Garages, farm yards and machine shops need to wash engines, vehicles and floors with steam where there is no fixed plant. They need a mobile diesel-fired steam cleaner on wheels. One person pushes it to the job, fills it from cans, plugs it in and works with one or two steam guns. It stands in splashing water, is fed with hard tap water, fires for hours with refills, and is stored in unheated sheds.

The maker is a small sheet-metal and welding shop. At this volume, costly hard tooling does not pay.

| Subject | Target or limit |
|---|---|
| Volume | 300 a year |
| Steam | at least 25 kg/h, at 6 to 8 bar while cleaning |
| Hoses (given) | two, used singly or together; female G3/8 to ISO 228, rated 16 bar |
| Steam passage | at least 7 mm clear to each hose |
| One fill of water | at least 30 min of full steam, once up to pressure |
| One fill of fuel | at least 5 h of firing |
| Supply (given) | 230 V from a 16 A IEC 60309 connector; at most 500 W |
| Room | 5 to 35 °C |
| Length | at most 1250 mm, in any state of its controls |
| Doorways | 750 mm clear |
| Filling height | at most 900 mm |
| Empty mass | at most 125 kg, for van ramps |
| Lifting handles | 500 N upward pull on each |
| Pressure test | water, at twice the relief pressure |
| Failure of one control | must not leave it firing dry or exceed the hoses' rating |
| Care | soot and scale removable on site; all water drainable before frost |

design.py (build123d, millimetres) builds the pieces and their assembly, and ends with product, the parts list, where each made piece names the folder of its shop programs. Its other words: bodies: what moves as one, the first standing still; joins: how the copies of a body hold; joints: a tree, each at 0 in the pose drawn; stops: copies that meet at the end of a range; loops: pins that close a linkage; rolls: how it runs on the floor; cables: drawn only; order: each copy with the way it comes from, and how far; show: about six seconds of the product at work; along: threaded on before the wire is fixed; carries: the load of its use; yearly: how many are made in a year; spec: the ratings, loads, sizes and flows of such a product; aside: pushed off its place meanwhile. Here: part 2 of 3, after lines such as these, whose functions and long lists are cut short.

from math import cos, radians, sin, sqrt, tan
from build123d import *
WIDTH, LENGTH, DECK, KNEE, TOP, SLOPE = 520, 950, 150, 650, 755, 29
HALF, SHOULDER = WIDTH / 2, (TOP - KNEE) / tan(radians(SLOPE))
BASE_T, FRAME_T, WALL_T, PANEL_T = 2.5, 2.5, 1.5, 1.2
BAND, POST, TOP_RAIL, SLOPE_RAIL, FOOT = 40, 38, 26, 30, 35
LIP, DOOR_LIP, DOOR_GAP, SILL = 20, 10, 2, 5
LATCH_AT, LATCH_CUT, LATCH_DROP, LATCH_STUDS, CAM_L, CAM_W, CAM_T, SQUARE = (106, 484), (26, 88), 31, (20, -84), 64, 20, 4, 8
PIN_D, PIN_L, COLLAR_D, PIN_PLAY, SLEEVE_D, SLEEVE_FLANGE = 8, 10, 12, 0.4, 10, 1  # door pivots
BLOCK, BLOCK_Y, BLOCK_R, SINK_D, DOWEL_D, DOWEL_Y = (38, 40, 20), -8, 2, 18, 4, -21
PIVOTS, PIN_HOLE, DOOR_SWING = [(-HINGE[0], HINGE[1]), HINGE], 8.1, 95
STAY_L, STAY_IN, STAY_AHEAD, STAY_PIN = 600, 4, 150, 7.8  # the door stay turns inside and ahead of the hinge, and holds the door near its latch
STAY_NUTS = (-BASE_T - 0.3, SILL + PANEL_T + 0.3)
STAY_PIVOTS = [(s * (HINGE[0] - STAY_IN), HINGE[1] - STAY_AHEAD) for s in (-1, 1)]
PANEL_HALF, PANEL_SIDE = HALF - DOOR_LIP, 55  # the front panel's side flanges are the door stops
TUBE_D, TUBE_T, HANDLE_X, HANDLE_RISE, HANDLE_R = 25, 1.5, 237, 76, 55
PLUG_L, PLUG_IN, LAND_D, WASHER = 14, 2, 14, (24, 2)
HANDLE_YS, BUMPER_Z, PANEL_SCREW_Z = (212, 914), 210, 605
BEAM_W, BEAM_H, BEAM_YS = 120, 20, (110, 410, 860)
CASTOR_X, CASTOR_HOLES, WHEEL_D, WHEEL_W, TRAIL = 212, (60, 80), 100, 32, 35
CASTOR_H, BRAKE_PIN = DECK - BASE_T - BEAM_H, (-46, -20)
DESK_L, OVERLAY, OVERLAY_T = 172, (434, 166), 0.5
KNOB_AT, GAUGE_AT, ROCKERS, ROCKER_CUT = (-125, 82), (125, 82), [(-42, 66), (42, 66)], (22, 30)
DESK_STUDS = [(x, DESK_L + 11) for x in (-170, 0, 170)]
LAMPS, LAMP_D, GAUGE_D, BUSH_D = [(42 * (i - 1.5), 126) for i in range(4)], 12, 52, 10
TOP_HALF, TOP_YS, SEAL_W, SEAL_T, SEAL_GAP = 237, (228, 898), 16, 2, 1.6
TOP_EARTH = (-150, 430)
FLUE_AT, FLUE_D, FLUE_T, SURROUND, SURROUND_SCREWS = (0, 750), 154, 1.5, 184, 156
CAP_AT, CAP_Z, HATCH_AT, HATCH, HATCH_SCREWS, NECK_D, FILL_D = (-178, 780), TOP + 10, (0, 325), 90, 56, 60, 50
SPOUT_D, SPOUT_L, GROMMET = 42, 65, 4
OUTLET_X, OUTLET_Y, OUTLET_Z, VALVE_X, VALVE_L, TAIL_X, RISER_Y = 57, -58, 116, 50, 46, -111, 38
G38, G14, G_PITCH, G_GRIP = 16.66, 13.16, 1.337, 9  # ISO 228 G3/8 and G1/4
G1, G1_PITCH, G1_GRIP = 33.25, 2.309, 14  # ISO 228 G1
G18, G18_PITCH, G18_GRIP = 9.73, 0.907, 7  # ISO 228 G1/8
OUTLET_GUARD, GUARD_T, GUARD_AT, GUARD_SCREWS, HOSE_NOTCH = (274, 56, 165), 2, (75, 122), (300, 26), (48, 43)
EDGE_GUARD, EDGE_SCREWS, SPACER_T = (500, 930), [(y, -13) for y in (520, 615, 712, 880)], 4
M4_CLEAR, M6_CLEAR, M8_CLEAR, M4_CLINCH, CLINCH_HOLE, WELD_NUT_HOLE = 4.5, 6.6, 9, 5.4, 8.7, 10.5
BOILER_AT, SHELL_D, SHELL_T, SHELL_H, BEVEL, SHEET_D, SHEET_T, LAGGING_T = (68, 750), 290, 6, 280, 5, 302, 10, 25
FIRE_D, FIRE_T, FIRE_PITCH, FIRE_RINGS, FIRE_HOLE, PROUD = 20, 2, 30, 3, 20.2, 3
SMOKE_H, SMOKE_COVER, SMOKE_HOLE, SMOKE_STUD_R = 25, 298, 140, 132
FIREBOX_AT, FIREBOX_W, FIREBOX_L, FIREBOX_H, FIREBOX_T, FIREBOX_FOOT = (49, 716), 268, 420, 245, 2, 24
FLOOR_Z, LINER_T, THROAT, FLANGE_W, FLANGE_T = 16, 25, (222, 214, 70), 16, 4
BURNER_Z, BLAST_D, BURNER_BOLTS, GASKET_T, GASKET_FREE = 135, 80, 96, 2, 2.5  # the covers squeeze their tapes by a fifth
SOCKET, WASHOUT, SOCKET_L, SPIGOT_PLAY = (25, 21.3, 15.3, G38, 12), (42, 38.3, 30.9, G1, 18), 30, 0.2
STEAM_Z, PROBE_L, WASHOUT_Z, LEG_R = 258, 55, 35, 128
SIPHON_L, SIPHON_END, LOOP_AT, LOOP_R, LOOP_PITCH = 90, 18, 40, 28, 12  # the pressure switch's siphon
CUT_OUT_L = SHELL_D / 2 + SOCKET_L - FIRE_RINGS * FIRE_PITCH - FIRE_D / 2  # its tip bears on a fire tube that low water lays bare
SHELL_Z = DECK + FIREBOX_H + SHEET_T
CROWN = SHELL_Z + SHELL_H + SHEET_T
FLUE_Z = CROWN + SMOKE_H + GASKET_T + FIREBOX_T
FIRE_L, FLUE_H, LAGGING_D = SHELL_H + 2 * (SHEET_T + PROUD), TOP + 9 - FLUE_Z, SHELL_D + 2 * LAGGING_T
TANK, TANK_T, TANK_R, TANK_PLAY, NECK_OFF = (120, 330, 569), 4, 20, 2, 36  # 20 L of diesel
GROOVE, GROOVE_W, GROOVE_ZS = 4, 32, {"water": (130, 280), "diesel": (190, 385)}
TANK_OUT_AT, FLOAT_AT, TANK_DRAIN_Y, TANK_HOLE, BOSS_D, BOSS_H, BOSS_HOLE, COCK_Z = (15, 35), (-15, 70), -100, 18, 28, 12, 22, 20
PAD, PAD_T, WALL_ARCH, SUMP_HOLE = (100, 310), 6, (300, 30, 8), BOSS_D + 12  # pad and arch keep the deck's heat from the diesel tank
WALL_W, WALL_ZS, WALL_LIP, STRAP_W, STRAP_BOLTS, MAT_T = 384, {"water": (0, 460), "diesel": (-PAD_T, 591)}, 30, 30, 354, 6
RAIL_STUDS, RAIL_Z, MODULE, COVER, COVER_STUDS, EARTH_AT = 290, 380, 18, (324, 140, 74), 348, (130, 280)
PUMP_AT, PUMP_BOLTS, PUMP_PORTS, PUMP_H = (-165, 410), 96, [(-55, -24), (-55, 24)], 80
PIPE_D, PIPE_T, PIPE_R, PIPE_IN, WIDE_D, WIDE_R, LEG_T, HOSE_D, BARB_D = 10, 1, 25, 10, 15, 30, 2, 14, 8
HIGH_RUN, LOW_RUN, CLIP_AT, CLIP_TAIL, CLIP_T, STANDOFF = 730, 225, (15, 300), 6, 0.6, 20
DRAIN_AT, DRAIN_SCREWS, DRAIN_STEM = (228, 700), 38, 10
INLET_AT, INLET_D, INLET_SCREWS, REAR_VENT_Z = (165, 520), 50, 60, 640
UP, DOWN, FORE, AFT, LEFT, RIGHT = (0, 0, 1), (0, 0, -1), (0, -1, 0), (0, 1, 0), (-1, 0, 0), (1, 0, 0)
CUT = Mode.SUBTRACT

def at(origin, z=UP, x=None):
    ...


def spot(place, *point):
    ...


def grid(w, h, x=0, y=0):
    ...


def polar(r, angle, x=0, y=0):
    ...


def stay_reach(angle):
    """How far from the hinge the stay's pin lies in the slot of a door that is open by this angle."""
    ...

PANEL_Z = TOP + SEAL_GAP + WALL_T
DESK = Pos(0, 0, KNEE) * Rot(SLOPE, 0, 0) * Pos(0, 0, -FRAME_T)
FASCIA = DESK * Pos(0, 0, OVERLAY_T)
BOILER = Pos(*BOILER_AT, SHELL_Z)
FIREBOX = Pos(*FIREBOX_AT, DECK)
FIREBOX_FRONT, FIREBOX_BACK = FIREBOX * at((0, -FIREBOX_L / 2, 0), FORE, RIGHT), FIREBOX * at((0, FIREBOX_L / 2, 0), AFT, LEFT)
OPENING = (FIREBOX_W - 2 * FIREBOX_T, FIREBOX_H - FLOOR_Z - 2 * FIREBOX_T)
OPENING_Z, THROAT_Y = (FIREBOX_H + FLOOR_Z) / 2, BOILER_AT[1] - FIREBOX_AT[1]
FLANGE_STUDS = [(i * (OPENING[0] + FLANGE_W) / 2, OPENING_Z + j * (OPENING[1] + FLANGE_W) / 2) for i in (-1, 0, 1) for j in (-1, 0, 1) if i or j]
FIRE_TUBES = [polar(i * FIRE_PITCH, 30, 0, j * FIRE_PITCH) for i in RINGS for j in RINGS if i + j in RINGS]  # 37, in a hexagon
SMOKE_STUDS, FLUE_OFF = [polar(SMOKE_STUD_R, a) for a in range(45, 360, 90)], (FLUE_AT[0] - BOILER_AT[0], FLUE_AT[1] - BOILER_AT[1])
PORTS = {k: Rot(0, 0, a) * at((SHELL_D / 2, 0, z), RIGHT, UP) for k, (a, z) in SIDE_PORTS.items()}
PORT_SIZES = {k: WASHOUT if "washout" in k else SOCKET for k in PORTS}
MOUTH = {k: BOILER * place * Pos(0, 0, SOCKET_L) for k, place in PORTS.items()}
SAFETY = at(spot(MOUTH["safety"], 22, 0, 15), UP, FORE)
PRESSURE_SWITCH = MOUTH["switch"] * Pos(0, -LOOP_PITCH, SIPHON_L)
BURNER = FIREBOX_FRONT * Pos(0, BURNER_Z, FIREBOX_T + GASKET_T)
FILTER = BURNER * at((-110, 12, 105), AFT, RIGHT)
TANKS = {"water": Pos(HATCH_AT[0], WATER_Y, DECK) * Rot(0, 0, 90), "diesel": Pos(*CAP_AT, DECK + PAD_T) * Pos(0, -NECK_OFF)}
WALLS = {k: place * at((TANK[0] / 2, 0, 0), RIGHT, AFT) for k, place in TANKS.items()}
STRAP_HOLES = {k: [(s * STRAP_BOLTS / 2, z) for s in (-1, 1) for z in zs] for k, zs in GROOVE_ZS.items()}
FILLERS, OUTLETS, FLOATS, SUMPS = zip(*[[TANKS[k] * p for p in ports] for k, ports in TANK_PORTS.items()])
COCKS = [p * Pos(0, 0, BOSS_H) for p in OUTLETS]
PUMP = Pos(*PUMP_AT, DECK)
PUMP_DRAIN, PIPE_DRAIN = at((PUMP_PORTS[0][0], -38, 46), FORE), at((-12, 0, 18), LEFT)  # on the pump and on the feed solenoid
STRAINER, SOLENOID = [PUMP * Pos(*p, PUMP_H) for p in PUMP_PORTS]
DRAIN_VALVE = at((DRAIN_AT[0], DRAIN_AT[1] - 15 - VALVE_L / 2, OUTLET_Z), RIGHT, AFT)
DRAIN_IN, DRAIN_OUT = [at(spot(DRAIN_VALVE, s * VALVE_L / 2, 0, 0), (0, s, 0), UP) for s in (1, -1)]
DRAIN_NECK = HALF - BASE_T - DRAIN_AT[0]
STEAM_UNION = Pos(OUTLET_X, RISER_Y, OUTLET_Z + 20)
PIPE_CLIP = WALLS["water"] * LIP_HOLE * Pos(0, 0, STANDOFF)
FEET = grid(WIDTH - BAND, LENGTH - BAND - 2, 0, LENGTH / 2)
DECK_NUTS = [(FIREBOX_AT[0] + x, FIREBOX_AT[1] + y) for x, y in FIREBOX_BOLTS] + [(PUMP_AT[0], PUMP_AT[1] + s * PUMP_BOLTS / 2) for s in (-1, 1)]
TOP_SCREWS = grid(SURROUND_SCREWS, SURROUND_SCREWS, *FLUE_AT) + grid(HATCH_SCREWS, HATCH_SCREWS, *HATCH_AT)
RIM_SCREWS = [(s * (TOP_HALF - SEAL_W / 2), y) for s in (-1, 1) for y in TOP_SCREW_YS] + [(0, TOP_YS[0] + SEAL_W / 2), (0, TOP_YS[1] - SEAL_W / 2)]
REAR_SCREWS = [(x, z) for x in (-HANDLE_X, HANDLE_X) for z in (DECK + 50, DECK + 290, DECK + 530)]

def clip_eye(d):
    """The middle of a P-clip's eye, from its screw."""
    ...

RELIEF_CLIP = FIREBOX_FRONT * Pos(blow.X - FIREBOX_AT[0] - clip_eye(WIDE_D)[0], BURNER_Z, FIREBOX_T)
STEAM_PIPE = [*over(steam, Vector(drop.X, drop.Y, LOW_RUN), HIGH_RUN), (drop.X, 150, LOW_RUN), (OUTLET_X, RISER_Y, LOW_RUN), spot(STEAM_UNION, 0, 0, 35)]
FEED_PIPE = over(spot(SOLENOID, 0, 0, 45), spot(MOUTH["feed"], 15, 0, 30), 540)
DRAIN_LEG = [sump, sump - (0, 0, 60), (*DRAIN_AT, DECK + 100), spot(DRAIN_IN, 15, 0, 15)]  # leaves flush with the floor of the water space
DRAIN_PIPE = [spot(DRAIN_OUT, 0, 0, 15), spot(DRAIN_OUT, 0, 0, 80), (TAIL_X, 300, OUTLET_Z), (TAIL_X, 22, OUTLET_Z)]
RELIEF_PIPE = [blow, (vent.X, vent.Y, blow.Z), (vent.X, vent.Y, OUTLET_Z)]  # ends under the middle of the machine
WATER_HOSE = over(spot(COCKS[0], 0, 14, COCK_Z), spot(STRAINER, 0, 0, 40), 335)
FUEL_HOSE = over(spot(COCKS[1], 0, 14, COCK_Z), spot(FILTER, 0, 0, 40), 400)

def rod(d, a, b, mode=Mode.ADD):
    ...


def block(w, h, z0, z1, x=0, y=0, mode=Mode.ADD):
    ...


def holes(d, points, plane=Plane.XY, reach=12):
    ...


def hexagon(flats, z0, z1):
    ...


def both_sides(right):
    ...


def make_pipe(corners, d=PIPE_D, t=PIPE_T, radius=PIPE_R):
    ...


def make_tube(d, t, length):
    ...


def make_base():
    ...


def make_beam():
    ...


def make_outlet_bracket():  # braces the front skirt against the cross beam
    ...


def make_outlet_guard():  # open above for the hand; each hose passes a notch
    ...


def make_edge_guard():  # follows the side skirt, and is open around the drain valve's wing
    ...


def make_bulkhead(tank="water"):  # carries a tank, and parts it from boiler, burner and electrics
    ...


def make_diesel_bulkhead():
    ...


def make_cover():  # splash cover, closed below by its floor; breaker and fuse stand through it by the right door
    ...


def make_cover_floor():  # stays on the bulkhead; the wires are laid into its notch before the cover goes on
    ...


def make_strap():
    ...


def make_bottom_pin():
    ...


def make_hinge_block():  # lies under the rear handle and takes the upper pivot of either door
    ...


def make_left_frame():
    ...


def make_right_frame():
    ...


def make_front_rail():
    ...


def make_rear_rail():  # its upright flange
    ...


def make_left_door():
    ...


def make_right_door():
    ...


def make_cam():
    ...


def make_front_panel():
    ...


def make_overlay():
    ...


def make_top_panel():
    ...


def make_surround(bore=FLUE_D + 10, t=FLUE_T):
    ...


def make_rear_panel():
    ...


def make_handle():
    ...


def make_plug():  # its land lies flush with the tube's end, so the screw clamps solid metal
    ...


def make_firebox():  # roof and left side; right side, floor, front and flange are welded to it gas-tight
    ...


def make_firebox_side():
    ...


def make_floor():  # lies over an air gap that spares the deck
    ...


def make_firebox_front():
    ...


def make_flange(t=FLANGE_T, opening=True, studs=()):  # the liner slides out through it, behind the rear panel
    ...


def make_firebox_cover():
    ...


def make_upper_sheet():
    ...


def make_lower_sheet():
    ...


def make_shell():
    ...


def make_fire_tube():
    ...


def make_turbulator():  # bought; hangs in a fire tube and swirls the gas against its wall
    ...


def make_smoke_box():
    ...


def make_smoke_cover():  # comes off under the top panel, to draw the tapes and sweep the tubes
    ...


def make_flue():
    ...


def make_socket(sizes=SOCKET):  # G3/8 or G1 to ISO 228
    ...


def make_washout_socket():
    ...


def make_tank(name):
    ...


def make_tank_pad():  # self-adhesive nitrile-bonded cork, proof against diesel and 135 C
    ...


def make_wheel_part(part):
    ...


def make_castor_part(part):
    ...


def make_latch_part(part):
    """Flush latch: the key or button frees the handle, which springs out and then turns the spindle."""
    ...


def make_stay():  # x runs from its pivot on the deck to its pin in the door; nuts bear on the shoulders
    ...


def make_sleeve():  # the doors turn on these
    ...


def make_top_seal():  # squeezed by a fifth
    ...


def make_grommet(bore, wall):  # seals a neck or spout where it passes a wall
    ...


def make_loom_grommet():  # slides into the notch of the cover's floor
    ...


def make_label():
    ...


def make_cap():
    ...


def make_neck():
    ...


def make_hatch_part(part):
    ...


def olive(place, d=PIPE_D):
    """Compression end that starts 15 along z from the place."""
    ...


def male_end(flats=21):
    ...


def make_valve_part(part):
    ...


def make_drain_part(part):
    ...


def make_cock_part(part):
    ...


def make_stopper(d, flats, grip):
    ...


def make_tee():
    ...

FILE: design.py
def make_elbow(end):
    """Male elbow whose branch, along x, is a G3/8 "outlet" or "socket", or an olive for a tube of that size."""
    with BuildPart() as elbow:
        rod(G38, -G_GRIP, 0)
        rod(18, 0, 15)
        with Locations((0, 0, 15)):
            Sphere(10.5)
        branch = at((0, 0, 15), RIGHT, AFT)
        if end == "outlet":
            with Locations(branch):
                rod(18, 0, 12)
                add(hexagon(19, 12, 22))
                rod(G38, 22, 24 + G_GRIP)
                rod(9, 0, 40, CUT)
        elif end == "socket":
            with Locations(branch):
                rod(22, 0, 22)
                rod(G38, 21 - G_GRIP, 22, CUT)
                rod(11, 0, 22, CUT)
        else:
            olive(branch, end)
        rod(10, -G_GRIP, 19, CUT)
    return elbow.part


def make_nipple(length):
    with BuildPart() as nipple:
        male_end(22)
        rod(G38, 6, length + G_GRIP)
        rod(G38, -G_GRIP - 2 * BASE_T, 0)
        rod(9, -20, 60, CUT)
    return nipple.part

def make_skirt_elbow():
    reach = RISER_Y - 2 * BASE_T
    with BuildPart() as elbow:
        add(hexagon(22, 0, 14))
        rod(18, 14, reach + 9)
        with Locations(at((0, 0, reach), RIGHT, AFT)):
            rod(21, 0, 20)
            rod(G38, 19 - G_GRIP, 20, CUT)
            rod(9, 0, 20, CUT)
        rod(9, 0, reach + 4, CUT)
        rod(G38, 0, G_GRIP + 1, CUT)
    return elbow.part


def make_tail():
    with BuildPart() as tail:
        rod(G14, -G_GRIP - BASE_T, 0)
        add(hexagon(17, 0, 6))
        rod(10, 6, 12)
        with Locations(*[(0, 0, 16 + 8 * i) for i in range(3)]):
            Cone(5.8, 4.8, 8)
        rod(7, -20, 40, CUT)
    return tail.part


def make_union(female, neck=0):  # a neck lifts hexagon and nut above the deck, into a spanner's reach
    with BuildPart() as union:
        if female:
            olive(Pos(0, 0, 4.5))
            add(hexagon(19, 0, 14))
            rod(G14, 0, G_GRIP + 1, CUT)
        else:
            rod(G38, -G_GRIP, neck)
            add(hexagon(21, neck, neck + 6))
            olive(Pos(0, 0, neck))
        rod(8, -G_GRIP, neck + 15, CUT)
    return union.part


def make_check_valve():
    with BuildPart() as valve:
        male_end()
        rod(20, 6, 40)
        olive(at((0, 0, 30), RIGHT, AFT))
        rod(8, -G_GRIP, 34, CUT)
    return valve.part


def make_solenoid():
    with BuildPart() as valve:
        male_end()
        block(24, 24, 6, 30)
        block(30, 36, 6, 36, y=30)
        olive(Pos(0, 0, 30))
        rod(8, -G_GRIP, 30, CUT)
        holes(G18, [(0, 0)], Plane(PIPE_DRAIN), 10)
    return valve.part


def make_filter():
    with BuildPart() as bowl:
        male_end()
        rod(32, 6, 40)
        rod(BARB_D + 0.5, 40, 60)
        rod(6, -G_GRIP, 60, CUT)
    return bowl.part


def make_tank_outlet():
    with BuildPart() as outlet:
        rod(BOSS_D, 0, BOSS_H)
        rod(BOSS_HOLE, -TANK_T, 0)
        rod(14, -TANK_T, BOSS_H, CUT)
        rod(G38, BOSS_H - G_GRIP - 1, BOSS_H, CUT)
    return outlet.part


def make_hose_clip():
    with BuildPart() as clip:
        rod(HOSE_D + 0.8, -4.5, 4.5)
        rod(7, (-9, -HOSE_D / 2 - 3, 0), (9, -HOSE_D / 2 - 3, 0))
        rod(HOSE_D - 0.6, -5, 5, CUT)
    return clip.part


def make_pipe_clip(d=PIPE_D):
    tail, _, rise = clip_eye(d)
    with BuildPart() as clip:
        rod(2 * rise, (tail, -7, rise), (tail, 7, rise))
        block(tail + 7, 14, 0, CLIP_T, (tail - 7) / 2)
        rod(d, (tail, -7, rise), (tail, 7, rise), CUT)
        holes(M6_CLEAR, [(0, 0)])
    return clip.part


def make_cable_clip():  # grips a sheet's edge that lies along y, and ties the loom
    with BuildPart() as clip:
        block(11, 12, -1.7, 1.7, 4.3)
        rod(19, (7, -2.5, 10.7), (7, 2.5, 10.7))
        rod(16.6, (7, -3, 10.7), (7, 3, 10.7), CUT)
        block(12, 12, -0.55, 0.55, 6, mode=CUT)
    return clip.part


def make_sensor(d, height, stem=0, stem_d=4, tabs=()):  # screws into a boiler socket
    with BuildPart() as sensor:
        male_end()
        rod(d, 6, height)
        if stem:
            rod(stem_d, -G_GRIP, -stem)
        for x in tabs:
            block(0.8, 6.3, height, height + 8, x)
    return sensor.part


def make_siphon():  # its loop hangs down and holds water, which keeps the steam off the pressure switch
    loop = at((-LOOP_R, 0, LOOP_AT), FORE, RIGHT) * Helix(LOOP_PITCH, LOOP_PITCH, LOOP_R)
    end, bore = (0, -LOOP_PITCH, SIPHON_L - SIPHON_END), PIPE_D - 2 * PIPE_T
    with BuildPart() as siphon:
        with BuildLine() as path:
            Spline((0, 0, 6), loop @ 0, tangents=(UP, loop % 0))
            add(loop)
            Spline(loop @ 1, end, tangents=(loop % 1, UP))
        with BuildSketch(Plane.XY.offset(6)):
            Circle(PIPE_D / 2)
            Circle(bore / 2, mode=CUT)
        sweep(path=path.wire())
        male_end()
        rod(bore, -G_GRIP, 6, CUT)
        with Locations(end):
            add(hexagon(21, 0, SIPHON_END))
            rod(bore, 0, SIPHON_END, CUT)
            rod(G38, SIPHON_END - G_GRIP - 1, SIPHON_END, CUT)
    return siphon.part


def make_safety_valve():
    with BuildPart() as valve:
        male_end()
        rod(22, 6, 48)
        rod(14, 48, 60)
        olive(at((0, 0, 20), RIGHT, AFT), WIDE_D)
        rod(10, -G_GRIP, 10, CUT)
    return valve.part


def make_float_switch():
    with BuildPart() as switch:
        rod(24, 3, 12)
        rod(TANK_HOLE - 4, -65, 3)
        rod(TANK_HOLE - 2.5, -TANK_T - 4, -TANK_T - 2)  # bead behind the grommet
    return switch.part


def make_float_seal():
    with BuildPart() as seal:
        rod(26, 0, 3)
        rod(TANK_HOLE + 0.8, -TANK_T, 0)
        rod(TANK_HOLE + 2, -TANK_T - 2, -TANK_T)  # lip inside the tank
        rod(TANK_HOLE - 4, -TANK_T - 2, 3, CUT)
    return seal.part


def make_pump():
    with BuildPart() as pump:
        block(70, PUMP_BOLTS + 20, 0, 3)
        holes(M6_CLEAR + 0.4, [(0, s * PUMP_BOLTS / 2) for s in (-1, 1)])
        block(50, 36, 3, 20)
        rod(70, (-38, 0, 46), (45, 0, 46))
        block(34, 76, 12, PUMP_H, x=PUMP_PORTS[0][0])
        block(34, 36, 76, 92, x=15)
        for p in PUMP_PORTS:
            rod(G38, (*p, PUMP_H - G_GRIP - 1), (*p, PUMP_H), CUT)
            rod(8, (*p, 42), (*p, PUMP_H), CUT)
        rod(8, *[(*p, 46) for p in PUMP_PORTS], CUT)
        holes(G18, [(0, 0)], Plane(PUMP_DRAIN), 14)
    return pump.part


def make_burner():  # z points away from the firebox
    with BuildPart() as burner:
        block(BURNER_BOLTS + 24, BURNER_BOLTS + 24, 0, 5)
        holes(M6_CLEAR + 0.4, grid(BURNER_BOLTS, BURNER_BOLTS))
        rod(BLAST_D, -30, 45)
        rod(BLAST_D - 4, -30, 30, CUT)
        rod(14, -20, 30)  # nozzle holder
        for x in (-10, 10):
            rod(6, (x, 16, -22), (x, 16, 30))  # electrodes
        rod(140, (-38, -10, 105), (38, -10, 105))  # fan housing
        block(76, 76, 35, 105, y=20)
        block(70, 50, 50, 150, y=82)  # igniter and flame control
        rod(90, (38, -10, 105), (140, -10, 105))  # motor
        rod(100, (-38, -10, 105), (-70, -10, 105))  # air band
        with Locations(at((-54, -10, 105), RIGHT)), PolarLocations(48, 8, 22.5):
            Box(12, 18, 20, mode=CUT)
        block(58, 44, 83, 127, -99, -10)  # fuel pump
        rod(G38, (-110, 12, 105), (-110, 11 - G_GRIP, 105), CUT)
        rod(8, (-110, 12, 105), (-110, -5, 105), CUT)
        rod(6, (-110, 0, 105), (4, 0, 105), CUT)
        rod(4, 105, -20, CUT)
    return burner.part


def make_gasket():  # hard, so that the nuts keep their preload
    with BuildPart() as gasket:
        block(BURNER_BOLTS + 24, BURNER_BOLTS + 24, 0, GASKET_T)
        holes(BLAST_D + 1, [(0, 0)])
        holes(M6_CLEAR + 0.4, grid(BURNER_BOLTS, BURNER_BOLTS))
    return gasket.part


def make_liner():
    width, length, floor, roof = OPENING[0] - 0.2, FIREBOX_L + FLANGE_T + GASKET_T, FLOOR_Z + FIREBOX_T, FIREBOX_H - PROUD - 0.5
    middle = (length - FIREBOX_L) / 2
    with BuildPart() as liner:
        block(width, length, floor, roof, y=middle)
        chamfer(liner.edges().filter_by(Axis.Y), FIREBOX_T)
        block(width - 2 * LINER_T, length - 2 * LINER_T, floor + LINER_T, roof - LINER_T, y=middle, mode=CUT)
        with BuildSketch(Plane.XY.offset(roof)), Locations((0, THROAT_Y)):
            RectangleRounded(THROAT[0] - 10, THROAT[1] - 10, THROAT[2] - 5)
        extrude(amount=-LINER_T, mode=CUT)
        rod(BLAST_D + 2, BURNER_Z, (0, -FIREBOX_L, BURNER_Z), CUT)
    return liner.part

def make_lagging():  # covers sheets, shell and smoke box
    top = FLUE_Z - SHELL_Z
    with BuildPart() as lagging:
        rod(LAGGING_D, -SHEET_T, top)
        rod(SHELL_D, -SHEET_T, top, CUT)
        rod(SHEET_D, -SHEET_T, 0, CUT)
        rod(SHEET_D, SHELL_H, top, CUT)
        for name, place in PORTS.items():
            holes(PORT_SIZES[name][0] + 10, [(0, 0)], Plane(place), SOCKET_L)
    return lagging.part


def make_blanket():  # covers the smoke cover and wraps the flue
    with BuildPart() as blanket:
        rod(LAGGING_D, 0, LAGGING_T)
        holes(FLUE_D - 4, [FLUE_OFF], reach=LAGGING_T)
        holes(16, SMOKE_STUDS)
    return blanket.part


def make_mat(width, height, foot=10, nuts=()):  # turns the boiler's heat away from the diesel tank, the right door and the rear panel
    with BuildPart() as mat:
        block(width, height, 0, MAT_T, y=height / 2 + foot)
        if nuts:
            holes(14, nuts)
    return mat.part


# ---- Bought: controls
SKIN = PANEL_T + OVERLAY_T


def make_rocker_part(part):
    w, h = ROCKER_CUT[0] - 0.2, ROCKER_CUT[1] - 0.2
    with BuildPart() as switch:
        if part == "frame":
            block(w + 5, h + 6, 0, 4)
            chamfer(switch.edges().group_by(Axis.Z)[-1], 1)
            block(w, h, -18, 0)
            with BuildSketch(Plane.YZ):  # snap barbs
                Polygon(*both_sides([(h / 2, -8), (h / 2 + 0.6, -SKIN)]), align=None)
            extrude(amount=5, both=True)
            block(w - 2.4, h - 2, -8, 4, mode=CUT)
            rod(2.1, (-w / 2 - 1, 0, 2), (w / 2 + 1, 0, 2), CUT)
            for y in (-8, 8):
                block(6.3, 0.8, -26, -18, y=y)
        else:
            with BuildSketch(Plane.YZ):
                Polygon((-11, -3), (11, -3), (12.5, 10), (0, 6.5), (-12.5, 5.5), align=None)
            extrude(amount=w / 2 - 1.5, both=True)
            rod(2, (-w / 2 - 0.8, 0, 2), (w / 2 + 0.8, 0, 2))
    return switch.part


def make_lamp_part(part):
    with BuildPart() as lamp:
        if part == "bezel":
            rod(16, 0, 3)
            chamfer(lamp.edges().sort_by(Axis.Z)[-1], 1.2)
            rod(LAMP_D, -18, 0)
            rod(5, -18, 0.5, CUT)
            rod(8, 2, 3, CUT)
            rod(10, 0.5, 2, CUT)
        else:
            rod(8, 2, 5)
            fillet(lamp.edges().sort_by(Axis.Z)[-1], 2.5)
            rod(5, -18, 0.5)
            rod(9, -20, -18)
            rod(10, 0.5, 2)
            for x in (-2.5, 2.5):
                block(0.5, 2.8, -27, -20, x)
    return lamp.part


def make_gauge_part(part):
    with BuildPart() as gauge:
        if part == "case":
            rod(GAUGE_D + 8, 0, 9)
            chamfer(gauge.edges().sort_by(Axis.Z)[-1], 1.5)
            rod(GAUGE_D, -24, 0)
            rod(10, -24, -40)
            rod(GAUGE_D - 2, 3, 8, CUT)
            rod(GAUGE_D - 4, 8, 9, CUT)
            rod(2.1, -6, 3, CUT)
        elif part == "dial":
            rod(GAUGE_D - 2, 3, 5)
            rod(2.1, 3, 5, CUT)
            with Locations((0, 0, 5)), PolarLocations(20.5, 9, -45, 270, endpoint=True):
                Box(5, 0.8, 0.8, mode=CUT)
        elif part == "hand":
            rod(2, -6, 6)
            rod(6, 5.2, 6.4)
            with Locations(Rot(0, 0, 225)):
                block(26, 1.4, 5.6, 6.2, x=7)
        elif part == "glass":
            rod(GAUGE_D - 2, 6.8, 8)
        else:  # rear clamp
            block(GAUGE_D + 12, 16, -SKIN, -28)
            block(GAUGE_D + 8, 16, -SKIN, -26, mode=CUT)
            rod(10.4, -20, -30, CUT)
    return gauge.part

def make_thermostat_part(part):
    with BuildPart() as stat:
        if part == "body":
            block(42, 36, -SKIN - 28, -SKIN)
            rod(BUSH_D, -SKIN, 7)
            rod(6.1, -12, 7, CUT)
            for x in (-12, 12):
                block(0.8, 6.3, -SKIN - 36, -SKIN - 28, x)
        elif part == "spindle":
            rod(6, -12, 17)
            block(3, 6, 8, 17, x=3, mode=CUT)
        else:
            with Locations((0, 0, 10.5)):
                Cone(27, 24.5, 19)
            fillet(stat.edges().sort_by(Axis.Z)[-1], 2)
            with Locations((0, 0, 15)), PolarLocations(27, 18):
                Cylinder(2.2, 18, mode=CUT)
            with Locations((0, 0, 20)), PolarLocations(17.5, 10, -45, 270, endpoint=True):
                Box(6, 1, 1, mode=CUT)
            rod(44, 1, 8, CUT)
            rod(6, 8, 17, CUT)
            block(1.6, 6, 8, 17, x=2.3)
    return stat.part


def make_din_rail():  # EN 60715, 35 x 7.5
    with BuildPart() as rail:
        block(RAIL_STUDS + 24, 27, 0, 7.5)
        block(RAIL_STUDS + 24, 35, 6.5, 7.5)
        block(RAIL_STUDS + 24, 25, 1, 7.5, mode=CUT)
        with BuildSketch(), GridLocations(RAIL_STUDS, 0, 2, 1):
            SlotOverall(15, M6_CLEAR)
        extrude(amount=1, mode=CUT)
    return rail.part


def make_module(units, ways, front=60):  # DIN 43880; snaps on the rail; two rows of screw terminals
    w = MODULE * units - 0.5
    with BuildPart() as module:
        block(w, 84, 7.5, 45)
        block(w, 45, 45, front)
        block(w, 38, 4.5, 7.5)
        block(w, 35, 6.5, 7.5, mode=CUT)
        block(w, 34, 4.5, 6.5, mode=CUT)
        with Locations((0, 0, 45)), GridLocations(MODULE * units / ways, 64, ways, 2):
            Cylinder(2, 4)
    return module.part


def make_inlet():  # IEC 60309 16 A, flange 75 x 75
    with BuildPart() as inlet:
        block(INLET_SCREWS + 15, INLET_SCREWS + 15, 0, 4)
        rod(INLET_D, -20, 0)
        rod(47.5, 4, 44)
        rod(43.5, 7, 44, CUT)
        holes(M4_CLEAR + 1, grid(INLET_SCREWS, INLET_SCREWS))
        for a, d in ((30, 5), (150, 5), (270, 7)):
            rod(d, (*polar(8.75, a), -26), (*polar(8.75, a), 42))
    return inlet.part


# ---- Standard fasteners
def make_screw(d, length, head_d, head_h, key=0):
    with BuildPart() as screw:
        if key:
            rod(head_d, 0, head_h)
            fillet(screw.edges().sort_by(Axis.Z)[-1], 0.8 if head_h >= d else 0.7 * head_h)
            add(hexagon(key, head_h / 2, head_h), mode=CUT)
        else:
            add(hexagon(head_d, 0, head_h))
        rod(d, -length, 0)
    return screw.part


def make_sunk_screw(length):  # M8
    with BuildPart() as screw:
        with Locations((0, 0, -2.48)):
            Cone(4, 8.96, 4.96)
        rod(8, -length, 0)
        add(hexagon(5, -3, 0), mode=CUT)
    return screw.part


def make_shoulder_screw():  # ISO 7379
    with BuildPart() as screw:
        add(Pos(0, 0, PIN_L) * make_screw(PIN_D, PIN_L, 13, 5.5, 4))
        rod(6, -11, 0)
    return screw.part


def make_nut(d, flats, height, *rings):
    """Rings are (diameter, from, to): a flange, a pilot or a nylon insert's collar."""
    with BuildPart() as nut:
        add(hexagon(flats, 0, height))
        for ring in rings:
            rod(*ring)
        holes(d, [(0, 0)])
    return nut.part


def make_clinch_nut(d, hole, body, height):
    with BuildPart() as nut:
        rod(body, 0, height)
        rod(hole, -0.9, 0)
        holes(d, [(0, 0)])
    return nut.part


def make_stud(length=12, d=6):
    with BuildPart() as stud:
        rod(d, 0, length)
    return stud.part


FLIP = Rot(180, 0, 0)
SIDES = [at((-HALF, 0, 0), RIGHT, AFT), at((HALF, 0, 0), LEFT, FORE)]
LATCHES = [at((s * HALF, *LATCH_AT), (s, 0, 0), (0, s, 0)) for s in (-1, 1)]
CAMS = [p * Pos(0, 0, -DOOR_LIP - PANEL_T - CAM_T) * Rot(0, 0, a) for p, a in zip(LATCHES, (0, 180))]
HANDLES = [Pos(0, y, TOP) for y in HANDLE_YS] + [at((0, 0, BUMPER_Z), FORE, RIGHT)]
HANDLE_ENDS = [p * Pos(s * HANDLE_X, 0) for p in HANDLES for s in (-1, 1)]
UNDER = [p * Pos(0, 0, -FRAME_T - t) for p, t in zip(HANDLE_ENDS, (WASHER[1], WASHER[1], 0, 0, PANEL_T, PANEL_T))]
CASTORS = [Pos(s * CASTOR_X, y, CASTOR_H) for y in BEAM_YS[::2] for s in (-1, 1)]
WHEELS = [p * Pos(0, -TRAIL, WHEEL_D / 2 - CASTOR_H) for p in CASTORS]
CASTOR_BOLTS = [p * Pos(*q) for p in CASTORS for q in grid(*CASTOR_HOLES)]
STRAPS = [WALLS[k] * Pos(0, z) for k in WALLS for z in GROOVE_ZS[k]]
STRAP_ENDS = [p * Pos(s * STRAP_BOLTS / 2, 0) for p in STRAPS for s in (-1, 1)]
STAYS = [at((x, y, DECK), UP, (s * STAY_IN, STAY_AHEAD - stay_reach(0), 0)) for s, (x, y) in zip((-1, 1), STAY_PIVOTS)]
PIVOT_HEAD = TOP - FRAME_T - BLOCK[2] - PIN_L
TEE = at((OUTLET_X, OUTLET_Y, OUTLET_Z), AFT, RIGHT)
VALVES = [Pos(OUTLET_X + s * VALVE_X, OUTLET_Y, OUTLET_Z) for s in (-1, 1)]
ELBOWS = [at((OUTLET_X + s * (VALVE_X + VALVE_L / 2), OUTLET_Y, OUTLET_Z), (s, 0, 0), FORE) for s in (-1, 1)]
KNOB, GAUGE = FASCIA * Pos(*KNOB_AT), FASCIA * Pos(*GAUGE_AT)
SWITCHES, PILOTS = [FASCIA * Pos(*p) for p in ROCKERS], [FASCIA * Pos(*p) for p in LAMPS]
RAIL = WALLS["water"] * Pos(0, RAIL_Z, WALL_T)
BREAKER, FUSE, LIVE, NEUTRAL, GROUND, RELAY, SUPPLY, *TANK_RELAYS = [RAIL * Pos(MODULE * x, 0) for x in (-6.5, -5, -3.5, -1.5, 0.5, 3, 5, 6, 7)]
SMOKE = Pos(*BOILER_AT, CROWN)
BURNER_STUDS = [BURNER * Pos(*p, -GASKET_T) for p in grid(BURNER_BOLTS, BURNER_BOLTS)]
LOOM_CLIPS = [at((HANDLE_X - 5, y, TOP - FRAME_T), DOWN, RIGHT) for y in (400, 600, 835)]
# By the sheet that carries them: earths, all on weld studs but the top panel's, and the other weld studs with the thickness under their nuts
EARTHS = {"Bulkhead-1": WALLS["water"] * Pos(*EARTH_AT, WALL_T), "Firebox front-1": FIREBOX_FRONT * Pos(100, 40, FIREBOX_T),
          "Front panel-1": at((PANEL_HALF - PANEL_T, 35, 580), LEFT), "Top panel-1": at((*TOP_EARTH, PANEL_Z - WALL_T), DOWN),
          "Left frame-1": at((-HANDLE_X, LENGTH - FRAME_T, TOP - BAND), FORE), "Right frame-1": at((HANDLE_X, LENGTH - FRAME_T, TOP - BAND), FORE),
          "Rear panel-1": at((INLET_AT[0], LENGTH, INLET_AT[1] - 70), FORE),
          "Left door-1": at((PANEL_T - HALF, 850, 690), RIGHT), "Right door-1": at((HALF - PANEL_T, 850, 690), LEFT)}
STUDS = [("Bulkhead-1", RAIL * Pos(s * x / 2, 0), t) for x, t in ((RAIL_STUDS, 1), (COVER_STUDS, PANEL_T)) for s in (-1, 1)]
STUDS += [("Front rail-1", DESK * Pos(*p) * FLIP, PANEL_T) for p in DESK_STUDS] + [("Right frame-1", p, CLIP_T) for p in LOOM_CLIPS]
STUDS += [("Firebox front-1", RELIEF_CLIP, CLIP_T)] + [("Firebox flange-1", FIREBOX_BACK * Pos(*p, FLANGE_T), GASKET_T + FIREBOX_T) for p in FLANGE_STUDS]
GUARD, SKIRT = at((GUARD_AT[0], 0, GUARD_AT[1]), FORE, RIGHT), at((HALF, 0, DECK), RIGHT, AFT)
GUARD_NUTS = [GUARD * Pos(*p) for p in grid(*GUARD_SCREWS)] + [SKIRT * Pos(*p) for p in EDGE_SCREWS]
# These hold both guards; the last, set in sealant, is the top panel's earth
LONG_SCREWS = [p * Pos(0, 0, t) for p, t in zip(GUARD_NUTS, 4 * [GUARD_T] + 4 * [SPACER_T + PANEL_T])] + [EARTHS["Top panel-1"] * Pos(0, 0, -WALL_T) * FLIP]
LABELS = [GUARD * Pos(-18, 0, OUTLET_GUARD[2]), SKIRT * Pos(568, -24, SPACER_T + PANEL_T)]
COVER_FLOOR = RAIL * at((0, 2 - COVER[1] / 2, 0), FORE, RIGHT)
PANELS = ["Front panel-1", "Rear panel-1", "Top panel-1"]  # aluminium; the first two have aluminium earth studs, the top a screw
CABLE_CLIPS = [WALLS["water"] * at(((WALL_W - WALL_T) / 2, RAIL_Z + y, WALL_T - WALL_LIP), RIGHT, UP) for y in (-20, 50)]
HOSE_CLIPS = [Pos(hose[i]) * Pos(0, 0, 8) * Rot(0, 0, -90) for hose in (WATER_HOSE, FUEL_HOSE) for i in (0, -1)]
REAR = at((0, LENGTH, 0), FORE, RIGHT)
INLET = at((INLET_AT[0], LENGTH + PANEL_T, INLET_AT[1]), AFT, LEFT)
LID = Pos(*HATCH_AT, PANEL_Z)
PROBES = ("high", "middle", "low")

if __name__ == "__main__":
    bolt, clinch, small_clinch = make_screw(6, 10, 10, 4), make_clinch_nut(6, CLINCH_HOLE, 11, 4), make_clinch_nut(4, M4_CLINCH, 7.9, 2)
    button, small_button, stud, stud_nut = make_screw(6, 10, 10.5, 3.3, 4), make_screw(4, 10, 7.6, 2.2, 2.5), make_stud(), make_nut(6, 10, 6, (14, 0, 1.2))
    beam, strap, handle, plug, socket, washout = make_beam(), make_strap(), make_handle(), make_plug(), make_socket(), make_washout_socket()
    probe, pipe_clip = make_sensor(12, 30, PROBE_L, tabs=[0]), make_pipe_clip()
    fire_tube, turbulator, weld_nut, castor_bolt = make_fire_tube(), make_turbulator(), make_nut(8, 14, 6.5, (10.4, -0.8, 0)), make_screw(8, 16, 13, 5.3)
    assembly = Compound(children=[
        Pos(0, 0, DECK) * make_base(),  # Base-1
        *[Pos(0, y, CASTOR_H) * beam for y in BEAM_YS],  # Cross beam
        at((OUTLET_X, BASE_T, OUTLET_Z), AFT, LEFT) * make_outlet_bracket(),  # Outlet bracket-1
        WALLS["water"] * make_bulkhead(),  # Bulkhead-1
        WALLS["diesel"] * make_diesel_bulkhead(),  # Diesel bulkhead-1
        WALLS["diesel"] * Pos(0, 0, WALL_T) * make_mat(WALL_W - 4 * WALL_T, 585, 10 - PAD_T, STRAP_HOLES["diesel"]),  # Heat shield-1
        REAR * Pos(FIREBOX_AT[0], DECK) * make_mat(300, 250),  # Rear shield-1
        *[Pos(*p, DECK) * make_bottom_pin() for p in PIVOTS],  # Bottom pivot pin
        *[Pos(*p, DECK - BASE_T) * FLIP * clinch for p in DECK_NUTS],  # Deck nut
        *[p * Pos(0, 0, BASE_T) * weld_nut for p in CASTOR_BOLTS],  # Castor nut
        *[p * Pos(0, 0, WALL_T) * clinch for p in STRAP_ENDS],  # Strap nut
        *[Pos(*p, DECK + FRAME_T) * clinch for p in FEET],  # Foot nut
        *[at((s * HANDLE_X, FRAME_T + PANEL_T, PANEL_SCREW_Z), AFT) * clinch for s in (-1, 1)],  # Front nut
        *[REAR * Pos(*p, FRAME_T) * clinch for p in REAR_SCREWS],  # Rear nut
        *[Pos(*p, PANEL_Z - WALL_T) * FLIP * small_clinch for p in TOP_SCREWS],  # Top nut
        *[Pos(*p, TOP - FRAME_T) * FLIP * small_clinch for p in RIM_SCREWS],  # Rim nut
        *[INLET * Pos(*p, -PANEL_T) * FLIP * small_clinch for p in grid(INLET_SCREWS, INLET_SCREWS)],  # Inlet nut
        *[Pos(*p, DECK + t) * bolt for p, t in zip(DECK_NUTS, 4 * [FIREBOX_T] + [3, 3])],  # Deck bolt, thread lock
        *[p * Pos(0, 0, -3) * FLIP * castor_bolt for p in CASTOR_BOLTS],  # Castor bolt, thread lock
        *[p * Pos(0, 0, -WALL_T) * FLIP * bolt for p in STRAP_ENDS],  # Strap bolt, thread lock
        *[Pos(*p, DECK - BASE_T) * FLIP * bolt for p in FEET],  # Foot bolt, thread lock
        *[p * make_castor_part("plate") for p in CASTORS],  # Castor plate
        *[p * make_castor_part("fork") for p in CASTORS[:2]],  # Castor fork
        *[p * make_castor_part("brake fork") for p in CASTORS[2:]],  # Brake fork
        *[p * make_castor_part("pedal") for p in CASTORS[2:]],  # Brake pedal
        *[p * make_wheel_part("hub") for p in WHEELS],  # Wheel hub
        *[p * make_wheel_part("tyre") for p in WHEELS],  # Tyre
        FIREBOX * make_firebox(),  # Firebox-1
        FIREBOX * make_firebox_side(),  # Firebox side-1
        FIREBOX * Pos(0, 0, FLOOR_Z) * make_floor(),  # Firebox floor-1
        FIREBOX_FRONT * make_firebox_front(),  # Firebox front-1
        FIREBOX_BACK * make_flange(),  # Firebox flange-1
        FIREBOX_BACK * Pos(0, 0, FLANGE_T) * make_flange(GASKET_FREE, True, FLANGE_STUDS),  # Firebox gasket-1
        FIREBOX_BACK * Pos(0, 0, FLANGE_T + GASKET_T) * make_firebox_cover(),  # Firebox cover-1
        FIREBOX * make_liner(),  # Firebox liner-1
        BOILER * Pos(0, 0, -SHEET_T) * make_lower_sheet(),  # Lower tube sheet-1
        BOILER * make_shell(),  # Boiler shell-1
        BOILER * Pos(0, 0, SHELL_H) * make_upper_sheet(),  # Upper tube sheet-1

        *[BOILER * Pos(*p, -SHEET_T - PROUD) * fire_tube for p in FIRE_TUBES],  # Fire tube
        *[BOILER * Pos(*p, SHELL_H + SHEET_T + PROUD) * turbulator for p in FIRE_TUBES],  # Turbulator
        *[BOILER * p * socket for k, p in PORTS.items() if PORT_SIZES[k] == SOCKET],  # Socket
        *[BOILER * p * washout for k, p in PORTS.items() if PORT_SIZES[k] == WASHOUT],  # Washout socket
        *[p * make_stopper(G1, 36, G1_GRIP) for k, p in MOUTH.items() if PORT_SIZES[k] == WASHOUT],  # Washout plug
        Pos() * make_pipe(DRAIN_LEG, WIDE_D, LEG_T, WIDE_R),  # Drain leg-1
        SMOKE * make_smoke_box(),  # Smoke box-1
        SMOKE * Pos(0, 0, SMOKE_H) * make_tube(SMOKE_COVER, 10, GASKET_FREE),  # Smoke gasket-1
        SMOKE * Pos(0, 0, SMOKE_H + GASKET_T) * make_smoke_cover(),  # Smoke cover-1
        *[SMOKE * Pos(*p) * make_stud(40) for p in SMOKE_STUDS],  # Smoke stud
        *[SMOKE * Pos(*p, FLUE_Z - CROWN) * stud_nut for p in SMOKE_STUDS],  # Smoke nut
        Pos(*FLUE_AT, FLUE_Z) * make_flue(),  # Flue-1
        BOILER * make_lagging(),  # Lagging-1
        Pos(*BOILER_AT, FLUE_Z) * make_blanket(),  # Flue lagging-1
        *[BOILER * Pos(0, 0, z) * make_tube(LAGGING_D + 1, 0.5, 12) for z in (84, 290)],  # Lagging band
        MOUTH["gauge"] * make_sensor(10, 18),  # Gauge nipple-1
        MOUTH["steam"] * make_elbow(PIPE_D),  # Steam elbow-1
        MOUTH["switch"] * make_siphon(),  # Siphon-1
        PRESSURE_SWITCH * make_sensor(34, 48, tabs=(-8, 8)),  # Pressure switch-1
        MOUTH["high"] * probe,  # High probe-1
        MOUTH["middle"] * probe,  # Middle probe-1
        MOUTH["low"] * probe,  # Low probe-1
        MOUTH["safety"] * make_elbow("socket"),  # Safety elbow-1
        SAFETY * make_safety_valve(),  # Safety valve-1
        MOUTH["bulb"] * make_sensor(10, 14, 65, 9),  # Bulb pocket-1
        MOUTH["cut-out"] * make_sensor(20, 24, CUT_OUT_L, 9, (-5, 5)),  # Overheat cut-out-1
        MOUTH["feed"] * make_check_valve(),  # Check valve-1
        DRAIN_IN * make_elbow(WIDE_D),  # Drain elbow-1
        DRAIN_VALVE * make_drain_part("body"),  # Drain valve-1
        DRAIN_VALVE * make_drain_part("wing"),  # Drain wing-1
        DRAIN_OUT * make_union(False),  # Valve union-1

        *[DRAIN_VALVE * Pos(s * DRAIN_SCREWS / 2, 0, DRAIN_NECK + BASE_T) * button for s in (-1, 1)],  # Valve screw, thread lock
        BURNER * Pos(0, 0, -GASKET_T) * make_gasket(),  # Burner gasket-1
        *[p * make_stud(16) for p in BURNER_STUDS],  # Burner stud
        *[p * Pos(0, 0, GASKET_T + 5) * stud_nut for p in BURNER_STUDS],  # Burner nut
        BURNER * make_burner(),  # Burner-1
        FILTER * make_filter(),  # Fuel filter-1
        PUMP * make_pump(),  # Feed pump-1
        STRAINER * make_filter(),  # Water strainer-1
        SOLENOID * make_solenoid(),  # Feed solenoid-1
        *[p * make_stopper(G18, 14, G18_GRIP) for p in (PUMP * PUMP_DRAIN, SOLENOID * PIPE_DRAIN)],  # Drain plug
        TANKS["water"] * make_tank("water"),  # Water tank-1
        TANKS["diesel"] * make_tank("diesel"),  # Diesel tank-1
        TANKS["diesel"] * make_tank_pad(),  # Tank pad-1
        *[p * strap for p in STRAPS],  # Tank strap
        *[p * make_tank_outlet() for p in OUTLETS + SUMPS],  # Tank outlet
        *[p * make_cock_part("body") for p in COCKS],  # Tank cock
        *[p * make_cock_part("tap") for p in COCKS],  # Cock tap
        *[p * Pos(0, 0, BOSS_H) * make_stopper(G38, 19, G_GRIP) for p in SUMPS],  # Tank plug
        FILLERS[0] * make_grommet(SPOUT_D, TANK_T),  # Spout grommet-1
        Pos(*CAP_AT, PANEL_Z) * make_grommet(NECK_D, WALL_T),  # Neck grommet-1
        *[p * make_float_switch() for p in FLOATS],  # Float switch
        *[p * make_float_seal() for p in FLOATS],  # Float seal
        FILLERS[1] * make_neck(),  # Filler neck-1
        Pos(*CAP_AT, CAP_Z) * make_cap(),  # Diesel cap-1
        Pos() * make_pipe(STEAM_PIPE),  # Steam pipe-1
        Pos() * make_pipe(FEED_PIPE),  # Feed pipe-1
        Pos() * make_pipe(DRAIN_PIPE),  # Drain pipe-1
        Pos() * make_pipe(RELIEF_PIPE, WIDE_D, PIPE_T, WIDE_R),  # Relief pipe-1
        Pos() * make_pipe(WATER_HOSE, HOSE_D, (HOSE_D - BARB_D) / 2, 30),  # Water hose-1
        Pos() * make_pipe(FUEL_HOSE, HOSE_D, (HOSE_D - BARB_D) / 2, 30),  # Fuel hose-1
        *[p * make_hose_clip() for p in HOSE_CLIPS],  # Hose clip
        PIPE_CLIP * Pos(0, 0, -STANDOFF) * make_tube(CLINCH_HOLE, (CLINCH_HOLE - 6) / 2, STANDOFF),  # Standoff-1
        *[p * pipe_clip for p in [PIPE_CLIP] + LOOM_CLIPS],  # Pipe clip
        RELIEF_CLIP * make_pipe_clip(WIDE_D),  # Relief clip-1
        PIPE_CLIP * Pos(0, 0, CLIP_T) * bolt,  # Clip bolt, thread lock-1
        at((OUTLET_X, 2 * BASE_T, OUTLET_Z), AFT, UP) * make_skirt_elbow(),  # Skirt elbow-1
        STEAM_UNION * make_union(False, 20),  # Steam union-1
        at((OUTLET_X, 0, OUTLET_Z), FORE, RIGHT) * make_nipple(-OUTLET_Y - 22),  # Outlet nipple-1
        TEE * make_tee(),  # Outlet tee-1
        *[p * make_valve_part("body") for p in VALVES],  # Valve body
        *[p * make_valve_part("ball") for p in VALVES],  # Valve lever
        *[p * make_valve_part("grip") for p in VALVES],  # Valve grip
        *[p * make_elbow("outlet") for p in ELBOWS],  # Outlet elbow
        at((TAIL_X, BASE_T, OUTLET_Z), AFT, RIGHT) * make_union(True),  # Drain union-1
        at((TAIL_X, 0, OUTLET_Z), FORE, RIGHT) * make_tail(),  # Drain tail-1
        GUARD * make_outlet_guard(),  # Outlet guard-1
        SKIRT * Pos(0, 0, SPACER_T) * make_edge_guard(),  # Edge guard-1
        *[SKIRT * Pos(*p) * make_tube(12, 2.5, SPACER_T) for p in EDGE_SCREWS],  # Guard spacer
        *[p * make_label() for p in LABELS],  # Warning label
        *[p * Pos(0, 0, -BASE_T) * FLIP * clinch for p in GUARD_NUTS],  # Guard nut
        *[p * make_screw(6, 12, 10.5, 3.3, 4) for p in LONG_SCREWS],  # Long screw, thread lock
        SIDES[0] * make_left_frame(),  # Left frame-1
        SIDES[1] * make_right_frame(),  # Right frame-1
        at((0, SHOULDER, TOP), DOWN, LEFT) * make_front_rail(),  # Front rail-1
        at((0, LENGTH, TOP), DOWN, LEFT) * make_rear_rail(),  # Rear rail-1
        Pos() * make_front_panel(),  # Front panel-1
        Pos(0, 0, PANEL_Z) * make_top_panel(),  # Top panel-1
        Pos(0, 0, PANEL_Z - WALL_T) * make_top_seal(),  # Top seal-1
        REAR * make_rear_panel(),  # Rear panel-1
        *[p * make_hinge_block() for p in UNDER[2:4]],  # Hinge block
        *[p * Pos(0, 0, -BLOCK[2]) * FLIP * make_sunk_screw(35) for p in UNDER[2:4]],  # Block screw, thread lock
        *[p * Pos(0, DOWEL_Y, FRAME_T) * FLIP * make_stud(12, DOWEL_D) for p in UNDER[2:4]],  # Block pin
        *[Pos(*p, PIVOT_HEAD + PIN_L) * FLIP * make_shoulder_screw() for p in PIVOTS],  # Pivot screw, thread lock
        *[Pos(*p, z) * make_sleeve() for z in (DECK + SILL - SLEEVE_FLANGE, PIVOT_HEAD) for p in PIVOTS],  # Pivot bush
        *[p * make_stay() for p in STAYS],  # Door stay
        *[p * end * stud_nut for p in STAYS for end in (Pos(0, 0, STAY_NUTS[0]) * FLIP, Pos(STAY_L, 0, STAY_NUTS[1]))],  # Stay nut
        SIDES[0] * make_left_door(),  # Left door-1
        SIDES[1] * make_right_door(),  # Right door-1
        SIDES[1] * Pos(-FIREBOX_AT[1], DECK, PANEL_T) * make_mat(380, 180, 20),  # Door shield-1
        *[p * make_latch_part("housing") for p in LATCHES],  # Latch housing
        *[p * make_latch_part("spindle") for p in LATCHES],  # Latch spindle
        *[p * make_latch_part("handle") for p in LATCHES],  # Latch handle
        *[p * make_cam() for p in CAMS],  # Latch cam
        *[p * FLIP * make_nut(6, 10, 5.2, (9, 5.2, 7)) for p in CAMS],  # Cam nut
        *[p * Pos(0, y, -PANEL_T) * FLIP * make_nut(4, 7, 3.2, (6.4, 3.2, 5)) for p in LATCHES for y in LATCH_STUDS],  # Latch nut
        *[p * handle for p in HANDLES],  # Handle
        *[p * plug for p in HANDLE_ENDS],  # Handle plug
        *[p * make_tube(WASHER[0], (WASHER[0] - 8.4) / 2, WASHER[1]) for p in UNDER[:2]],  # Handle washer
        *[p * FLIP * make_screw(8, 16, 13, 8, 6) for p in UNDER[:2] + UNDER[4:]],  # Handle screw, thread lock
        *[at((s * HANDLE_X, 0, PANEL_SCREW_Z), FORE) * button for s in (-1, 1)],  # Front screw, thread lock
        Pos(*FLUE_AT, PANEL_Z) * make_surround(FLUE_D - 0.6, SEAL_T),  # Flue seal-1
        Pos(*FLUE_AT, PANEL_Z + SEAL_GAP) * make_surround(),  # Exhaust surround-1
        LID * make_hatch_part("frame"),  # Filler hatch-1
        LID * make_hatch_part("lid"),  # Filler lid-1
        *[Pos(*p, PANEL_Z + t) * small_button for p, t in zip(TOP_SCREWS + RIM_SCREWS, 4 * [SEAL_GAP + FLUE_T] + 4 * [3] + 8 * [0])],  # Top screw, thread lock
        *[REAR * Pos(*p, -PANEL_T) * FLIP * button for p in REAR_SCREWS],  # Rear screw, thread lock
        *[INLET * Pos(*p, 4) * small_button for p in grid(INLET_SCREWS, INLET_SCREWS)],  # Inlet screw, thread lock
        DESK * make_overlay(),  # Overlay-1
        KNOB * make_thermostat_part("body"),  # Thermostat-1
        KNOB * make_thermostat_part("spindle"),  # Thermostat spindle-1
        KNOB * make_thermostat_part("knob"),  # Thermostat knob-1
        *[p * make_nut(BUSH_D, 16, 5) for p in (DESK * Pos(*KNOB_AT), GAUGE * Pos(0, 0, -28) * FLIP)],  # Panel nut
        *[p * make_rocker_part("frame") for p in SWITCHES],  # Rocker switch
        SWITCHES[0] * make_rocker_part("rocker"),  # Power rocker-1
        SWITCHES[1] * make_rocker_part("rocker"),  # Boiler rocker-1
        *[p * make_lamp_part("bezel") for p in PILOTS],  # Pilot bezel

        *[p * make_lamp_part("lens") for p in PILOTS],  # Pilot lamp
        *[p * Pos(0, 0, -SKIN) * FLIP * make_nut(LAMP_D, 18, 6) for p in PILOTS],  # Pilot nut
        GAUGE * make_gauge_part("case"),  # Gauge case-1
        GAUGE * make_gauge_part("dial"),  # Gauge dial-1
        GAUGE * make_gauge_part("hand"),  # Gauge hand-1
        GAUGE * make_gauge_part("glass"),  # Gauge glass-1
        GAUGE * make_gauge_part("clamp"),  # Gauge clamp-1
        RAIL * make_din_rail(),  # Mounting rail-1
        RELAY * make_module(3, 5),  # Level relay-1
        SUPPLY * make_module(1, 2),  # Power supply-1
        *[p * make_module(1, 3) for p in TANK_RELAYS],  # Tank relay
        FUSE * make_module(1, 1, COVER[2] + 2),  # Fuse holder-1
        BREAKER * make_module(2, 2, COVER[2] + 2),  # Residual-current breaker-1
        *[p * make_module(2, 4) for p in (LIVE, NEUTRAL)],  # Terminal block
        GROUND * make_module(2, 4),  # Earth block-1
        RAIL * make_cover(),  # Control cover-1
        COVER_FLOOR * make_cover_floor(),  # Cover floor-1
        COVER_FLOOR * make_loom_grommet(),  # Loom grommet-1
        *[p * stud for _, p, _ in STUDS],  # Stud
        *[p * Pos(0, 0, t) * stud_nut for _, p, t in STUDS],  # Stud nut
        *[p * stud for k, p in EARTHS.items() if k not in PANELS],  # Earth stud
        *[EARTHS[k] * stud for k in PANELS[:2]],  # Panel stud
        *[p * stud_nut for p in EARTHS.values()],  # Earth nut
        *[p * make_cable_clip() for p in CABLE_CLIPS],  # Cable clip
        INLET * make_inlet(),  # Mains inlet-1
    ])


# ---- Wiring: 230 V, silicone-insulated, with shrouded receptacles. Fuse, residual-current breaker and power rocker lie in the live core;
# the burner is fed through the boiler rocker, the level relay's low-water contact, the thermostat, the pressure switch
# and the overheat cut-out in series; a live of its own keeps only its fan running after each stop, to carry off the liner's heat.
# The floats work on 24 V SELV and hold their relays in: an empty water tank drops the level relay,
# and so pump and burner; an empty diesel tank drops the burner; each lights its lamp. The probes' current returns through the boiler's earth stud
def terminal(place, x, y, z, way=UP):
    return spot(place, x, y, z), spot(place, *way) - place.position


def screws(module, units, ways):
    """A module's terminals, each with the point under the cover where its wire turns down."""
    places = [(MODULE * units / ways * (i - (ways - 1) / 2), y) for y in (32, -32) for i in range(ways)]
    return [(*terminal(module, x, y, 47), spot(module, x, y - 3, 66)) for x, y in places]


def wire(colour, start, end, via=(), d=2.5, onto="frame"):
    points = [start[0], *start[2:], *map(Vector, via), *end[2:], end[0]]
    ways = [start[1], *[(b - a).normalized() for a, b in zip(points, points[2:])], -end[1]]
    return {"d": d, "finish": colour, "through": [[onto if p is end[0] else "frame", p, way] for p, way in zip(points, ways)]}


relay, fuse, breaker, supply = screws(RELAY, 3, 5), screws(FUSE, 1, 1), screws(BREAKER, 2, 2), screws(SUPPLY, 1, 2)
tank_relays = [dict(zip(("coil +", "coil -", "spare", "common", "full", "empty"), screws(p, 1, 3))) for p in TANK_RELAYS]
live, neutral, ground = [screws(p, 2, 4) for p in (LIVE, NEUTRAL, GROUND)]
power, boiler = [[terminal(p, 0, y, -26, DOWN) for y in (-8, 8)] for p in SWITCHES]
lamps = [[terminal(p, x, 0, -27, DOWN) for x in (-2.5, 2.5)] for p in PILOTS]
stat = [terminal(KNOB, x, 0, -SKIN - 36, DOWN) for x in (-12, 12)]
pressure = [terminal(PRESSURE_SWITCH, x, 0, 56) for x in (-8, 8)]
cut_out = [terminal(MOUTH["cut-out"], x, 0, 32) for x in (-5, 5)]
burner = [terminal(BURNER, x, 107, 130, AFT) for x in (-15, 0, 15, 30)]
pump = [terminal(PUMP, 15, y, 92) for y in (-10, 0, 10)]
coil = [terminal(SOLENOID, x, 35, 36) for x in (-8, 0, 8)]
floats = [[terminal(p, x, 0, 12) for x in (-5, 5)] for p in FLOATS]
inlet = [terminal(INLET, *polar(8.75, a), -26, DOWN) for a in (30, 150, 270)]
earth = {name[:-2]: terminal(p, 0, 0, 12 - WALL_T * (name == "Top panel-1")) for name, p in EARTHS.items()}  # each wire has a ring lug under the nut
RISER, ROOF = [spot(p, 7, 0, 10.7) for p in CABLE_CLIPS], [spot(p, *clip_eye(PIPE_D)) for p in LOOM_CLIPS]
BESIDE, OUT = [spot(RAIL, -70, y, 66) for y in (30, -30)], [spot(RAIL, 0, -58, 64), spot(RAIL, 0, -95, 62)]
LEFTWARD, DESKWARD = OUT + [(-140, 335, 425), (-200, 305, 440)], [(-202, 245, 615), (-188, 160, 625), (-130, 135, 620)]
